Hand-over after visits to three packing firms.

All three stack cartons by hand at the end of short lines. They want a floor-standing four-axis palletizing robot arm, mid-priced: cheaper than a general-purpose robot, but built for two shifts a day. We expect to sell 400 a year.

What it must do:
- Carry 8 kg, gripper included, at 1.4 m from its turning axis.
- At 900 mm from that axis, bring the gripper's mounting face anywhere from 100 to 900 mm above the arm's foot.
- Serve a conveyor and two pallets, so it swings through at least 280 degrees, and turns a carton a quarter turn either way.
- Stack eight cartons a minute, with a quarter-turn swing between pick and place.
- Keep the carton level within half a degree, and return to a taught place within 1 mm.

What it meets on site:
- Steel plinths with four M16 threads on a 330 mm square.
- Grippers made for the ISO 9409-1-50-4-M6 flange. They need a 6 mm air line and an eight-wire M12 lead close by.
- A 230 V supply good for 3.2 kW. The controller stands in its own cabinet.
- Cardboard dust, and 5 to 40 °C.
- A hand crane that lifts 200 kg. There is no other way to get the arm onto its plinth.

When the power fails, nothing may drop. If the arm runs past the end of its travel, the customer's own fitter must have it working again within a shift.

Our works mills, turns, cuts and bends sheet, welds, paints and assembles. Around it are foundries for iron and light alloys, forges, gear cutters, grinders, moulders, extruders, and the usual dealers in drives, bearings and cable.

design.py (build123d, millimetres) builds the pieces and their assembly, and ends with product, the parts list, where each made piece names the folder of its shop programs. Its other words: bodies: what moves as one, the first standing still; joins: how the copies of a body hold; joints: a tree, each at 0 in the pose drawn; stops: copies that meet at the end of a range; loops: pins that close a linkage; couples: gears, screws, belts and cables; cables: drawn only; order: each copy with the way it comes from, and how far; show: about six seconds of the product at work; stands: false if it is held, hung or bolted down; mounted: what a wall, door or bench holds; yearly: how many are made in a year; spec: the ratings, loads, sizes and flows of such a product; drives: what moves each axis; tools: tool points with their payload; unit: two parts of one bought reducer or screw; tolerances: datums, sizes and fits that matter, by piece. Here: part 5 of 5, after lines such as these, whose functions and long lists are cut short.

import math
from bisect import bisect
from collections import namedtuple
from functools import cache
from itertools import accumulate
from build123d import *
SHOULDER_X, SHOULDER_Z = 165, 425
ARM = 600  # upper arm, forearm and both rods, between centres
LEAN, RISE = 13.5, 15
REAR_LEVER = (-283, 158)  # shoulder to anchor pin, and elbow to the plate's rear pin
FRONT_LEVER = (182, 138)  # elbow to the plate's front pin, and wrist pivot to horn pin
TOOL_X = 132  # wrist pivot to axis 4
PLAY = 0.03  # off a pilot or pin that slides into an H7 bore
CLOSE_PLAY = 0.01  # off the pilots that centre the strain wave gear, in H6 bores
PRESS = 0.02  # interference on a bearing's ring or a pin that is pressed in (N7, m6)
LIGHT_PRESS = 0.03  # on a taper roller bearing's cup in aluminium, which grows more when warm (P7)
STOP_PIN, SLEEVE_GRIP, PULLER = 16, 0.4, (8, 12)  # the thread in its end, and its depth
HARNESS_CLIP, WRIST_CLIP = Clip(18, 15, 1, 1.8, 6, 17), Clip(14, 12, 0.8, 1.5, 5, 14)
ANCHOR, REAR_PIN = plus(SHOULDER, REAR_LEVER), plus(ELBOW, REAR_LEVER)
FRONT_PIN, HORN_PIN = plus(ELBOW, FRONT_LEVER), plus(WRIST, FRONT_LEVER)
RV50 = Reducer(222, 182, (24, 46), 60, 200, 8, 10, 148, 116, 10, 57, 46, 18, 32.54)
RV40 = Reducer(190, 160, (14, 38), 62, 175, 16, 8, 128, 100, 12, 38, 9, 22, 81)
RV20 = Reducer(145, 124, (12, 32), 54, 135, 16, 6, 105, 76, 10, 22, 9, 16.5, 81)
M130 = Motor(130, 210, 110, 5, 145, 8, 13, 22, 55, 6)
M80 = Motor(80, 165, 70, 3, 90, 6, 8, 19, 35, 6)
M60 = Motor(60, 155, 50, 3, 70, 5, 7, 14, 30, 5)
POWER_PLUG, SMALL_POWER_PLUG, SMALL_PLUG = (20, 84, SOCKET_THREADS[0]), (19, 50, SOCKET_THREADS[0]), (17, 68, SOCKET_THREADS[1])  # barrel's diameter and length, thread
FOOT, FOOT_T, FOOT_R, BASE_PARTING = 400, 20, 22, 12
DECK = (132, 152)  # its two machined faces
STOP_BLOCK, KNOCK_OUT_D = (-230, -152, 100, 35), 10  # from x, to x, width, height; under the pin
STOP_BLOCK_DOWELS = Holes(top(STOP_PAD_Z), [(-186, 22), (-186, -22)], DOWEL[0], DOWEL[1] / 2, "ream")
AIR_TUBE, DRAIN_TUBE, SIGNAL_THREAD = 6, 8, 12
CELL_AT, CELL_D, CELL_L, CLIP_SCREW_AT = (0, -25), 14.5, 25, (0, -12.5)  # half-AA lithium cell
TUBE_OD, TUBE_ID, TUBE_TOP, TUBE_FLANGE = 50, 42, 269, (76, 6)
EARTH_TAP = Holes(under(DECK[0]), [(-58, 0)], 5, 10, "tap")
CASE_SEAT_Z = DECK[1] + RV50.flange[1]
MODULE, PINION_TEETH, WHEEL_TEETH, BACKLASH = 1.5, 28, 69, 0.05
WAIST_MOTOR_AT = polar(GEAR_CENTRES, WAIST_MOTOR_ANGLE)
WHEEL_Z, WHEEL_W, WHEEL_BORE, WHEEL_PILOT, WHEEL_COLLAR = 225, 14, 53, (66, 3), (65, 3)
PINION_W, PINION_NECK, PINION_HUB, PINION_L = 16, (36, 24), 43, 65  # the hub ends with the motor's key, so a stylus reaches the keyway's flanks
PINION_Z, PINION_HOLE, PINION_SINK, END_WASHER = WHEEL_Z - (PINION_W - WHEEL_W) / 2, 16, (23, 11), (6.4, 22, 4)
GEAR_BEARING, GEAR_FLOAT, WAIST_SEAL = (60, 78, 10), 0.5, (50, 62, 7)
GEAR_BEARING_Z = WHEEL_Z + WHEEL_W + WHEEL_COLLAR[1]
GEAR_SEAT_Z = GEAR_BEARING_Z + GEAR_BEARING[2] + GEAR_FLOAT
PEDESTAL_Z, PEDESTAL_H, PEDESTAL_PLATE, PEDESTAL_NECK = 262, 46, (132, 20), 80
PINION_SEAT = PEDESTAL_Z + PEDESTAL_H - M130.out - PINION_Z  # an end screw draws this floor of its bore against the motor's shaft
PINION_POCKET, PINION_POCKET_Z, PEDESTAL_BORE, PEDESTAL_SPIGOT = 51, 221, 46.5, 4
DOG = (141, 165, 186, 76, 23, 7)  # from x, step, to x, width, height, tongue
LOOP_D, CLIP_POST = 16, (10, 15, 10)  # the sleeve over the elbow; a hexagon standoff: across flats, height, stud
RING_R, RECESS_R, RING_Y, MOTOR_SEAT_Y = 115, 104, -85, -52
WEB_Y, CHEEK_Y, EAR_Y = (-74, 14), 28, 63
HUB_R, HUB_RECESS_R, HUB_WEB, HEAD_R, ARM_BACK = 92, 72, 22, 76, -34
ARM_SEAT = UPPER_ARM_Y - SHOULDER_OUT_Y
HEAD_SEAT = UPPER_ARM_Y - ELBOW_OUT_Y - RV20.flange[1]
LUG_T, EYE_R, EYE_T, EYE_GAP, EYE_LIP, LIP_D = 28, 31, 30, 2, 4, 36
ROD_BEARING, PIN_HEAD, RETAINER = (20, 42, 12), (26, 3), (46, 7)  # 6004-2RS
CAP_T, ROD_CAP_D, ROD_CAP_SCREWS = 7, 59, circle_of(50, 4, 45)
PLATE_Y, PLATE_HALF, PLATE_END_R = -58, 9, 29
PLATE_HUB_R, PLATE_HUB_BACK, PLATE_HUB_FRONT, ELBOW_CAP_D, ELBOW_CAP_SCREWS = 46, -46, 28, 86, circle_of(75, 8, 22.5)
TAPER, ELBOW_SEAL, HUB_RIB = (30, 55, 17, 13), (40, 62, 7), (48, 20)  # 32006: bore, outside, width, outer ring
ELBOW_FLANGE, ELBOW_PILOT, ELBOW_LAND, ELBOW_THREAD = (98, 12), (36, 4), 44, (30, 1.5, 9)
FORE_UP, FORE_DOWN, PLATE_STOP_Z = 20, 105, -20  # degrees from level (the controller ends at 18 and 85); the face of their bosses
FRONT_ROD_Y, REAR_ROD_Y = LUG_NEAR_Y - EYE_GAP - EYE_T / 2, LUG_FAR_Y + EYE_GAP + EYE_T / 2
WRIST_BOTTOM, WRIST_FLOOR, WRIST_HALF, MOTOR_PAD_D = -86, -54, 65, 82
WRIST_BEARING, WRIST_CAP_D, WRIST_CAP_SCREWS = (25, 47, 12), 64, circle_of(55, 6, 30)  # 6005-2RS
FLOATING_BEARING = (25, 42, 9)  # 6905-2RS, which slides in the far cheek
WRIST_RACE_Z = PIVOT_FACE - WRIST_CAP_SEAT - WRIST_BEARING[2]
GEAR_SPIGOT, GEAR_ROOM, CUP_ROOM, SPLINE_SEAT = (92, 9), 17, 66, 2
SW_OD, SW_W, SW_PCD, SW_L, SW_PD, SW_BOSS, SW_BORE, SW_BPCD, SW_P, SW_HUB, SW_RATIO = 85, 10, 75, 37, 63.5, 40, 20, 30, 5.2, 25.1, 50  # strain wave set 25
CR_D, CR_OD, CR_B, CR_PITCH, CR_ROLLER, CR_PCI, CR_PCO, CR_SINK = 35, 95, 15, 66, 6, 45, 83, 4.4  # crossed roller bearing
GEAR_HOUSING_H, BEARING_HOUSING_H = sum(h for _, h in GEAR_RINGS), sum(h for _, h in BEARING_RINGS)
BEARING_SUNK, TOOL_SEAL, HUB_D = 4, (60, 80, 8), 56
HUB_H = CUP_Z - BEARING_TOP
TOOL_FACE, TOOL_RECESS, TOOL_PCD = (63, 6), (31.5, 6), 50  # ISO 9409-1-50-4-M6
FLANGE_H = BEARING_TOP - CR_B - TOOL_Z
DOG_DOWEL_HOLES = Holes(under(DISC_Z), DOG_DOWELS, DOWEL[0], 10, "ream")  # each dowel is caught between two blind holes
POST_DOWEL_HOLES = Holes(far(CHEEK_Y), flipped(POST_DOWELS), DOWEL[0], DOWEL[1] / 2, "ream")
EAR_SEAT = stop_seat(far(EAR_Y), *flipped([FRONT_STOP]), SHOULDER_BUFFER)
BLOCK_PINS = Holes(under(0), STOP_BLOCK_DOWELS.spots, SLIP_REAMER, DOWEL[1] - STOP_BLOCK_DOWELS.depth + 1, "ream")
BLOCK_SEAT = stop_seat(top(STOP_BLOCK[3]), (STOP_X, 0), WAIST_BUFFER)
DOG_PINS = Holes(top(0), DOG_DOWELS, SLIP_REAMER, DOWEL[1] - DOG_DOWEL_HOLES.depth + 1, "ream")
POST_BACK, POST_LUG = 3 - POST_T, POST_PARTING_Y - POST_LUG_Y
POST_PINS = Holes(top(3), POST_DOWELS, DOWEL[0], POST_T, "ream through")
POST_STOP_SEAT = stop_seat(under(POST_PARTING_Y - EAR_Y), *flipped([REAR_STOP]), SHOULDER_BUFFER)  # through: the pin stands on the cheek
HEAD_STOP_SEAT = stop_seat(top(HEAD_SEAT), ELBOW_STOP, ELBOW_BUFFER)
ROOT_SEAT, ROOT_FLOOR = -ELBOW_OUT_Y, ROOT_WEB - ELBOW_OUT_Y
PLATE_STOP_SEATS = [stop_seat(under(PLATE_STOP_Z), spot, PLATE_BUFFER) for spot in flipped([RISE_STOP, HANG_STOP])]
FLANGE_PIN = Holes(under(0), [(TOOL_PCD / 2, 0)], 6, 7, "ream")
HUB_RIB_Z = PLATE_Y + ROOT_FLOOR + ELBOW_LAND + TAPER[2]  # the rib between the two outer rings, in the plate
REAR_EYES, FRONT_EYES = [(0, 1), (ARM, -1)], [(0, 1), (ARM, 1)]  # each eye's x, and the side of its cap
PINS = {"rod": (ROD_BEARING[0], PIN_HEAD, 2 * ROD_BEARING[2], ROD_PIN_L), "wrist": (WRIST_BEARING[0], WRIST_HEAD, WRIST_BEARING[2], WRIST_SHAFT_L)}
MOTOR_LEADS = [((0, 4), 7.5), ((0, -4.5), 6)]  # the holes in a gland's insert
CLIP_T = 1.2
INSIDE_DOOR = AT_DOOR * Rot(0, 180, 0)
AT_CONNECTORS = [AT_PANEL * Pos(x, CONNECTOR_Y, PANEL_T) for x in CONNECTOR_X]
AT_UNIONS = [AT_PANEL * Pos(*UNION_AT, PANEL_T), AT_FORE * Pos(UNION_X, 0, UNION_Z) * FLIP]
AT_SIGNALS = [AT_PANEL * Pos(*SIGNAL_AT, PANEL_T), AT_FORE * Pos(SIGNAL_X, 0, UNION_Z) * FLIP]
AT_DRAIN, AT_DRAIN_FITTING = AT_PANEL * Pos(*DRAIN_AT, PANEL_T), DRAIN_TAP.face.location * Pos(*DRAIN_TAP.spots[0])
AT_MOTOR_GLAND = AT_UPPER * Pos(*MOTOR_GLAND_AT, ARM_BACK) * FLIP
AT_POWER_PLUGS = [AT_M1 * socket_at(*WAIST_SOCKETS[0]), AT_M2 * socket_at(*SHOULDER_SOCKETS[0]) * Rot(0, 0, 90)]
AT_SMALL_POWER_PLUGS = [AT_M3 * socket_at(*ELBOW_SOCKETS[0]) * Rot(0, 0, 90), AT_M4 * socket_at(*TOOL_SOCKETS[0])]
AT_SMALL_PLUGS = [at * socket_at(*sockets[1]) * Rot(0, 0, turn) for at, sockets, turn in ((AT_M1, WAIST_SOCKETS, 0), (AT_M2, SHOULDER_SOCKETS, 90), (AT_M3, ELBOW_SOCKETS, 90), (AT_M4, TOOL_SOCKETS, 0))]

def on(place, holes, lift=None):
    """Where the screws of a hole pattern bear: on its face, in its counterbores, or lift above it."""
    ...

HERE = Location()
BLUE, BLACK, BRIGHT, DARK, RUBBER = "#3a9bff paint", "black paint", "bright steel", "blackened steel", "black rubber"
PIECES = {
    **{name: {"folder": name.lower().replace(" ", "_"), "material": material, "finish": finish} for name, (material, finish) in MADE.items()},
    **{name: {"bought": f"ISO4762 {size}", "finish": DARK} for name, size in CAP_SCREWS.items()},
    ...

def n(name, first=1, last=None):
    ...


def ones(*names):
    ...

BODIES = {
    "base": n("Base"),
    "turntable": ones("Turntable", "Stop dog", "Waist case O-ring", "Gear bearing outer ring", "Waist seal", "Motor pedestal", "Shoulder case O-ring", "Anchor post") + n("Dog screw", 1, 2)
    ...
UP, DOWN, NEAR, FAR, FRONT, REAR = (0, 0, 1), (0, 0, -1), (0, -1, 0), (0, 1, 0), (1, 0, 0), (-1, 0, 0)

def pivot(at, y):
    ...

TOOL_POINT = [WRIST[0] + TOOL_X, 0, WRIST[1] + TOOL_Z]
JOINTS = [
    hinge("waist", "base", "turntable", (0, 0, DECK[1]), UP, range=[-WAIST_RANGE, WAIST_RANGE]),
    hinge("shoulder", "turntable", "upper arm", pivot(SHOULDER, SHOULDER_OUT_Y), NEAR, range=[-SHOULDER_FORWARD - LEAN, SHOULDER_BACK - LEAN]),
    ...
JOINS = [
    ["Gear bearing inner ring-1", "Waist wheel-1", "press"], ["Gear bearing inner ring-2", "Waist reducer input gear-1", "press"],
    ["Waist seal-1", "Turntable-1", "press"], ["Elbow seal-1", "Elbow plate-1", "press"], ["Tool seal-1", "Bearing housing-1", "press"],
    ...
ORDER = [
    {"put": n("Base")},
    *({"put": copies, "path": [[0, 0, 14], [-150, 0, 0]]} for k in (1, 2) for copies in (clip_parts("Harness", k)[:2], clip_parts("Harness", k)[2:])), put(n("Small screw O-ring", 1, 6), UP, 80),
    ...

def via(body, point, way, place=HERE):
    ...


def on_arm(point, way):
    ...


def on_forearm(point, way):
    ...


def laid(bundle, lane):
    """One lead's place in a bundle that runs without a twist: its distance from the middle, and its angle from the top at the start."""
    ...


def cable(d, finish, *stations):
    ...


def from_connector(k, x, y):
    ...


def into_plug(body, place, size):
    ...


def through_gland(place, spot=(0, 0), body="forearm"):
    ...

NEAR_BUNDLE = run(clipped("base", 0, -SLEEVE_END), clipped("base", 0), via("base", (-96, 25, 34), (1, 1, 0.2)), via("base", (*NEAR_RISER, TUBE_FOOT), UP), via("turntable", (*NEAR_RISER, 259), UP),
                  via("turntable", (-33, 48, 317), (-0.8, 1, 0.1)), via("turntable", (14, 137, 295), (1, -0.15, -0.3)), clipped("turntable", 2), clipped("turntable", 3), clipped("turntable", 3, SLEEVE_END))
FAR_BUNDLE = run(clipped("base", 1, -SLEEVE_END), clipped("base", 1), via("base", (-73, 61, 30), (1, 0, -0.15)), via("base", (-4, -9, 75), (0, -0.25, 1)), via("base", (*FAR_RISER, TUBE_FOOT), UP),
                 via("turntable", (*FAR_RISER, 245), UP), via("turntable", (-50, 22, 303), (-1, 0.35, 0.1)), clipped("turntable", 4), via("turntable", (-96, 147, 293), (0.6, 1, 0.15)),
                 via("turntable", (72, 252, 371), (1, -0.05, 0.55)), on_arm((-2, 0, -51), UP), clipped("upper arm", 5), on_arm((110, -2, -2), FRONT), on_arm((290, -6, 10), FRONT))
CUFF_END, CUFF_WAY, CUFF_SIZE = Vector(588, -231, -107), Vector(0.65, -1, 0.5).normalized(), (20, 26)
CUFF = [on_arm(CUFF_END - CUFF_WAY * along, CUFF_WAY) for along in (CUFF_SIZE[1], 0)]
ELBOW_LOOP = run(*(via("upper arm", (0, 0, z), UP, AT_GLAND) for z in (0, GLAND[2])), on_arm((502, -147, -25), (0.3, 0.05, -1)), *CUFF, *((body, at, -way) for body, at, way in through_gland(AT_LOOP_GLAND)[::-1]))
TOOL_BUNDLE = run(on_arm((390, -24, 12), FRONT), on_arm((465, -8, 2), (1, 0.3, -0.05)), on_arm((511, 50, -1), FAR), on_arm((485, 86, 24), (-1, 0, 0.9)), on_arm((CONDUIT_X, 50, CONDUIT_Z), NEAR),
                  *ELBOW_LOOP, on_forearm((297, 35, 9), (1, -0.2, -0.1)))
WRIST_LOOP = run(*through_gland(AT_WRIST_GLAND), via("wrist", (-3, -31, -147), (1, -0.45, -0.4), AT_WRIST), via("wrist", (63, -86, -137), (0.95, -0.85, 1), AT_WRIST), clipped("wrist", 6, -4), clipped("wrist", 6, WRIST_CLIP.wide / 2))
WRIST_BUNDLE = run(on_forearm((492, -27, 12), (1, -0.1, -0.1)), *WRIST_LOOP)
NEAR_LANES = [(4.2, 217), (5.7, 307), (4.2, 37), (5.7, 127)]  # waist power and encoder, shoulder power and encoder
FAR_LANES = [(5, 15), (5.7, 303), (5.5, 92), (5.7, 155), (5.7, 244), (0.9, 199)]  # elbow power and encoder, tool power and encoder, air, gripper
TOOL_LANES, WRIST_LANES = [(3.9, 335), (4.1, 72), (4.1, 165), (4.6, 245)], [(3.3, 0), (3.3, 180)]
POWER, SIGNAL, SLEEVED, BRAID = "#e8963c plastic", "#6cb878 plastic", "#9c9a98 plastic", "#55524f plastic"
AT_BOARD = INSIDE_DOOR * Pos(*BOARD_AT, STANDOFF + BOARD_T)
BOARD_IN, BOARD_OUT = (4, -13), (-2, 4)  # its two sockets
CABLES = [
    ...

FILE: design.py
    cable(6, SIGNAL, from_connector(1, -3, -20), *laid(NEAR_BUNDLE, NEAR_LANES[1]), via("turntable", (18, -172, 361), (-0.25, 0.2, 1)), *into_plug("turntable", AT_SMALL_PLUGS[0], SMALL_PLUG)),
    cable(9, POWER, from_connector(0, 10, -6), *laid(NEAR_BUNDLE, NEAR_LANES[2]), via("turntable", (70, -151, 284), (-0.55, -1, 0.8)), *into_plug("turntable", AT_POWER_PLUGS[1], POWER_PLUG)),
    cable(6, SIGNAL, from_connector(1, 7, -20), *laid(NEAR_BUNDLE, NEAR_LANES[3]), via("turntable", (71, -213, 315), (0.3, -1, 0.7)), *into_plug("turntable", AT_SMALL_PLUGS[1], SMALL_PLUG)),
    cable(MOTOR_LEADS[0][1], RUBBER, from_connector(0, -10, 18), *laid(FAR_BUNDLE, FAR_LANES[0]), on_arm((350, -8, 16), (1, -0.05, -0.1)),
          *through_gland(AT_MOTOR_GLAND, MOTOR_LEADS[0][0], "upper arm"), *into_plug("upper arm", AT_SMALL_POWER_PLUGS[0], SMALL_POWER_PLUG)),
    cable(MOTOR_LEADS[1][1], RUBBER, from_connector(1, -10, 2), via("base", (-207, -34, 59), (0, 1, -0.35)), *laid(FAR_BUNDLE, FAR_LANES[1]), on_arm((356, -1, 13), (1, 0, -0.15)),
          *through_gland(AT_MOTOR_GLAND, MOTOR_LEADS[1][0], "upper arm"), *into_plug("upper arm", AT_SMALL_PLUGS[2], SMALL_PLUG)),
    cable(6.5, BRAID, from_connector(0, -10, -20), *laid(FAR_BUNDLE, FAR_LANES[2]), *laid(TOOL_BUNDLE, TOOL_LANES[0]), *laid(WRIST_BUNDLE, WRIST_LANES[0]), *into_plug("wrist", AT_SMALL_POWER_PLUGS[1], SMALL_POWER_PLUG)),
    cable(6, BRAID, from_connector(1, 0, -3), via("base", (-200, -51, 57), (0.3, 1, -0.25)), *laid(FAR_BUNDLE, FAR_LANES[3]), *laid(TOOL_BUNDLE, TOOL_LANES[1]), *laid(WRIST_BUNDLE, WRIST_LANES[1]),
          *into_plug("wrist", AT_SMALL_PLUGS[3], SMALL_PLUG)),
    cable(AIR_TUBE, SLEEVED, via("base", (0, 0, -18), DOWN, AT_UNIONS[0]), *laid(FAR_BUNDLE, FAR_LANES[4]), *laid(TOOL_BUNDLE, TOOL_LANES[2]), on_forearm((372, 5, 16), (1, -0.3, -0.1)), via("forearm", (0, 0, -18), UP, AT_UNIONS[1])),
    cable(5, BRAID, via("base", (0, 0, -14), DOWN, AT_SIGNALS[0]), *laid(FAR_BUNDLE, FAR_LANES[5]), *laid(TOOL_BUNDLE, TOOL_LANES[3]), on_forearm((408, 10, 18), (1, -0.3, -0.2)), via("forearm", (0, 0, -14), UP, AT_SIGNALS[1])),
    cable(HARNESS_CLIP.d, BRAID, *NEAR_BUNDLE), cable(HARNESS_CLIP.d, BRAID, *FAR_BUNDLE), cable(LOOP_D, SLEEVED, *ELBOW_LOOP), cable(CUFF_SIZE[0], RUBBER, *CUFF), cable(WRIST_CLIP.d, RUBBER, *WRIST_LOOP),  # the sleeves
    cable(DRAIN_TUBE, "white plastic", via("base", (0, 0, 4), UP, AT_DRAIN_FITTING), via("base", (0, 0, 22), UP, AT_DRAIN_FITTING), via("base", (-92, 33, 62), (-1, 0.2, -0.15)),
          via("base", (-170, 44, 50), (-1, 0, -0.25)), via("base", (0, 0, -18), UP, AT_DRAIN)),
    cable(5, RUBBER, from_connector(1, -8, 12), via("base", (8, 12, -14), UP, AT_CONNECTORS[0])),  # the brake pairs
    cable(3.5, "#b4c828 plastic", from_connector(0, 1, 20), via("base", (-150, -12, 94), (1, 0.1, 0.1)), via("base", (-19, 0, 2), FRONT, on(HERE, EARTH_TAP)[0])),
    cable(4, RUBBER, via("base", (*BOARD_OUT, 6), UP, AT_BOARD), via("base", (-208, 45, 97), (0, -1, 0.1)), via("base", (-208, -50, 97), (0, -1, -0.1)), via("base", (4, 20, -14), UP, AT_CONNECTORS[1])),
    *(cable(1.3, colour, via("base", (CELL_AT[0] + s * CELL_L / 2, CELL_AT[1], CELL_D / 2 + CLIP_T), (s, 0, 0), INSIDE_DOOR), via("base", (s * 17, -14, 24), FAR, INSIDE_DOOR),
            via("base", (BOARD_IN[0] + s, BOARD_IN[1], 6), DOWN, AT_BOARD)) for s, colour in ((-1, "red plastic"), (1, "black plastic"))),
]


# ---- Sizes that are held closer than the general tolerance
def fit(at, d, position=None, size="H7"):
    """A bore, pilot or journal, by a point on its axis. A press seat is drawn at the middle of its band: JS7."""
    return {"at": list(at), "d": d, "size": size, "ra": 1.6, **({"position": position} if position else {})}


def on_axis(z, d, size, position=None):
    """A fit of a turned piece."""
    return fit((0, 0, z), d, position, size)


def held(face, register, *others):
    """A piece's datum face, the register that the other fits are placed from, and those."""
    x, y, z = register["at"]
    return {"general": "ISO 2768-mK", "datums": [list(face), [x + register["d"] / 2, y, z]], "features": [register, *others]}


def hole_fits(holes, position, size="H7"):
    return [fit(holes.face.from_local_coords((*spot, -5)), holes.d, position, size) for spot in holes.spots]


def stop_fits(*seats):
    return [feature for holes in seats for feature in hole_fits(holes, None, "JS7")]


def rod_tolerances(eyes):
    return held((0, ROD_CAP_D / 2 - 3, EYE_T / 2), *(fit((x, 0, 0), ROD_BEARING[1] - PRESS, x and LONG_LEVEL, "JS7") for x, _ in eyes))


def dowel_tolerances(face, holes, *others):
    return held(face, hole_fits(holes, None)[0], hole_fits(holes, DOWEL_PITCH)[1], *others)


def pin_tolerances(d, head, journal, length):
    return held(((d + head[0]) / 4, 0, 0), on_axis(-journal / 2, d, "js6"), on_axis(10 - length, d - PLAY, "h6", PIN_RUN_OUT))


LEVEL, LONG_LEVEL = 0.05, 0.1  # position of the centres that keep the flange level: in the levers and the upper arm, and in the rods and the forearm
COAXIAL, SPUR_CENTRES = 0.03, 0.04  # of a motor's pilot to its reducer's, and of the seats that set the waist's gears
DOWEL_PITCH, DOWEL_PLACE = 0.025, 0.045  # of a dowel's hole to its fellow, and to a casting's register
PIN_RUN_OUT = 0.04  # of a pivot pin's shank to its journal
TRUE, FAR_TRUE = 0.02, 0.025  # of seats that are cut in one chucking, side by side and at a piece's two ends. Each one round the strain wave gear is so; the Oldham hub takes up what is left between them
TOLERANCES = {
    "Base": held((FOOT / 2 - 8, 0, 0), fit((0, 0, DECK[1] + 1), RV50.carrier), fit((0, 0, DECK[0] + 10), TUBE_OD, 0.1), *hole_fits(STOP_BLOCK_DOWELS, DOWEL_PLACE)),
    "Turntable": held((SHOULDER_X + RV40.pcd / 2, CHEEK_Y, SHOULDER_Z), fit((SHOULDER_X, CHEEK_Y - 10, SHOULDER_Z), RV40.spigot), fit((SHOULDER_X, MOTOR_SEAT_Y + 3, SHOULDER_Z), M130.pilot, COAXIAL),
                      fit((0, 0, CASE_SEAT_Z + 8), RV50.spigot, COAXIAL), fit((0, 0, GEAR_SEAT_Z - 5), GEAR_BEARING[1], SPUR_CENTRES), fit((*WAIST_MOTOR_AT, PEDESTAL_Z - 3), PINION_POCKET, SPUR_CENTRES),
                      *hole_fits(DOG_DOWEL_HOLES, DOWEL_PLACE), *hole_fits(POST_DOWEL_HOLES, DOWEL_PLACE), *stop_fits(EAR_SEAT)),
    "Stop block": dowel_tolerances((STOP_BLOCK[0] + 5, 0, 0), BLOCK_PINS, *stop_fits(BLOCK_SEAT)),
    "Stop dog": dowel_tolerances((DOG[1] - 5, 0, 0), DOG_PINS),
    **{name: held((STOP_PIN / 3, 0, 0), on_axis(10, STOP_PIN, "js6")) for name in ("Waist stop pin", "Long stop pin", "Stop pin")},
    "Centre tube": held((TUBE_OD / 2 + 3, 0, 0), on_axis(4, TUBE_OD - PLAY, "h7")),
    "Waist wheel": held((WHEEL_PILOT[0] / 2 + 14, 0, 0), on_axis(WHEEL_PILOT[1] / 2, WHEEL_PILOT[0], "H6"), on_axis(GEAR_BEARING_Z - WHEEL_Z + 4, GEAR_BEARING[0] + PRESS, "js5", TRUE)),
    "Waist pinion": held((0, (PINION_HOLE + M130.shaft) / 4, PINION_SEAT), on_axis(PINION_L - 20, M130.shaft, "H7")),
    "Motor pedestal": held((PINION_POCKET / 2 + 4, 0, 0), fit((0, 0, -PEDESTAL_SPIGOT / 2), PINION_POCKET - PLAY, size="h7"), fit((0, 0, PEDESTAL_H - 3), M130.pilot, COAXIAL)),
    "Upper arm": held((ARM + RV20.pcd / 2, 0, HEAD_SEAT), fit((ARM, 0, HEAD_SEAT - 10), RV20.spigot), fit((ARM, 0, ARM_BACK + 2), M80.pilot, COAXIAL), fit((0, 0, ARM_SEAT + 1), RV40.carrier, LEVEL), *stop_fits(HEAD_STOP_SEAT)),
    "Forearm": held((20, 0, ROOT_SEAT), fit((0, 0, ROOT_SEAT - 1), RV20.carrier), fit((ARM, 0, 0), WRIST_BEARING[0], LONG_LEVEL), fit((0, 0, ROOT_FLOOR - 2), ELBOW_PILOT[0], LONG_LEVEL)),
    "Anchor post": held((20, SHOULDER_Z, POST_PINS.face.origin.Z), hole_fits(POST_PINS, None)[0], hole_fits(POST_PINS, DOWEL_PITCH)[1], fit((*ANCHOR, POST_LUG - 10), ROD_BEARING[0], LEVEL), *stop_fits(POST_STOP_SEAT)),
    "Elbow shaft": held((ELBOW_PILOT[0] / 2 + 6, 0, 0), on_axis(-ELBOW_PILOT[1] / 2, ELBOW_PILOT[0] - PLAY, "h6"), on_axis(ELBOW_LAND + 10, TAPER[0], "js6", COAXIAL), on_axis(ELBOW_LAND - 10, ELBOW_SEAL[0], "h9")),
    "Elbow plate": held((PLATE_HUB_R - 8, 0, PLATE_HUB_FRONT), fit((0, 0, PLATE_HUB_FRONT - 20), TAPER[1] - LIGHT_PRESS, size="JS7"), fit((0, 0, HUB_RIB_Z - 6), TAPER[1] - LIGHT_PRESS, LEVEL, "JS7"),
                        *(fit((*lever, 0), ROD_BEARING[0], LEVEL) for lever in (REAR_LEVER, FRONT_LEVER)), *stop_fits(*PLATE_STOP_SEATS)),
    "Rear rod": rod_tolerances(REAR_EYES),
    "Front rod": rod_tolerances(FRONT_EYES),
    "Rod pin": pin_tolerances(*PINS["rod"]),
    "Wrist shaft": pin_tolerances(*PINS["wrist"]),
    "Wrist body": held((TOOL_X + GEAR_SPIGOT[0] / 2 + 6, WRIST_BOTTOM, 0), fit((TOOL_X, WRIST_BOTTOM + 5, 0), GEAR_SPIGOT[0], size="H6"), fit((TOOL_X, WRIST_FLOOR - 3, 0), M60.pilot, COAXIAL, "H6"),
                       fit((0, 0, WRIST_RACE_Z + 6), WRIST_BEARING[1] - PRESS, LEVEL, "JS7"), fit((0, 0, -WRIST_RACE_Z - 4), FLOATING_BEARING[1], LEVEL), fit((*FRONT_LEVER, -PLATE_Y), ROD_BEARING[0], LEVEL)),
    "Gear housing": held((GEAR_SPIGOT[0] / 2 + 2, 0, 0), on_axis(5, GEAR_SPIGOT[0] - CLOSE_PLAY, "h6"), on_axis(5, SW_OD, "H6", TRUE), on_axis(-GEAR_HOUSING_H - 2, CR_OD - CLOSE_PLAY, "h6", FAR_TRUE)),
    "Bearing housing": held((CR_OD / 2 + 9, 0, 0), on_axis(-BEARING_SUNK - CR_B / 2, CR_OD, "H6"), on_axis(TOOL_SEAL[2] / 2 - BEARING_HOUSING_H, TOOL_SEAL[1], "H8", 0.05)),
    "Output hub": held((CR_PCI / 2, 0, 0), on_axis(-2, CR_D - CLOSE_PLAY, "h6"), on_axis(HUB_H + 1, SW_BORE - CLOSE_PLAY, "h6", TRUE)),
    "Tool flange": held((0, TOOL_PCD / 2, 0), fit((0, 0, 3), TOOL_RECESS[0]), on_axis(3, TOOL_FACE[0], "h8", 0.05), fit((*FLANGE_PIN.spots[0], 3), FLANGE_PIN.d, 0.1),
                        on_axis(FLANGE_H + 2, CR_D - PLAY, "h6", COAXIAL), on_axis(FLANGE_H - 10, TOOL_SEAL[0], "h9", 0.05)),
}

product = {
    "name": "Four-axis palletizing robot arm",
    "yearly": 400,
    "pieces": PIECES,
    "bodies": BODIES,
    "joins": JOINS,
    "joints": JOINTS,
    "stops": [{"joint": "plate pivot", "at": RISE - FORE_UP, "between": ["Forearm-1", "Stop buffer-1"]}, {"joint": "plate pivot", "at": RISE + FORE_DOWN, "between": ["Forearm-1", "Stop buffer-2"]}],
    "loops": [{"between": ["rear rod", "elbow plate"], "at": pivot(REAR_PIN, REAR_ROD_Y), "axis": list(NEAR)}, {"between": ["front rod", "wrist"], "at": pivot(HORN_PIN, FRONT_ROD_Y), "axis": list(NEAR)}],
    "couples": [
        {"follows": "waist gear", "drive": "waist", "ratio": -RV50.ratio, "between": ones("Waist reducer input gear", "Waist reducer crankshaft"), "unit": True},
        {"follows": "waist rotor", "drive": "waist gear", "ratio": -WHEEL_TEETH / PINION_TEETH, "between": ones("Waist pinion", "Waist wheel")},
        {"follows": "shoulder rotor", "drive": "shoulder", "ratio": RV40.ratio, "between": ones("Shoulder reducer input gear", "Shoulder reducer crankshaft"), "unit": True},
        {"follows": "elbow rotor", "drive": "elbow", "ratio": RV20.ratio, "between": ones("Elbow reducer input gear", "Elbow reducer crankshaft"), "unit": True},
        {"follows": "tool rotor", "drive": "tool", "ratio": -SW_RATIO, "between": ones("Wave generator", "Flexspline"), "unit": True},
    ],
    # rated: the motor's torque through its gearing at about 80%, or the reducer's own rating where that is less; peak: what the reducer bears in starting and stopping, or a little less
    "drives": [{"joint": axis.lower(), "by": ones(f"{axis} motor stator", f"{axis} motor rotor"), "rated": rated, "peak": peak, "speed": speed, "brake": True}
               for axis, rated, peak, speed in (("Waist", 375, 1000, 220), ("Shoulder", 390, 1000, 222), ("Elbow", 155, 410, 273), ("Tool", 39, 98, 412))],
    "tools": [{"on": "Tool flange-1", "at": TOOL_POINT, "payload_kg": 8}],
    "tolerances": TOLERANCES,
    "cables": CABLES,
    "order": ORDER,
    "show": [
        {"move": {"waist": -70, "shoulder": -40, "elbow": 20, "tool": 70}, "seconds": 1.4},
        {"move": {"shoulder": -62, "elbow": 12}, "seconds": 0.7},
        {"move": {"shoulder": -30, "elbow": 22}, "seconds": 0.7},
        {"move": {"waist": 95, "tool": -115}, "seconds": 1.4},
        {"move": {"shoulder": -42, "elbow": -22}, "seconds": 0.8},
        {"move": {"waist": 0, "shoulder": 0, "elbow": 0, "tool": 0}, "seconds": 1.4},
    ],
    "stands": False,
    "mounted": n("Base"),
    "spec": {"grams": 150000, "volts": 230, "watts": 3180, "mates": [["Tool flange-1", "PCD 50"]]},
}
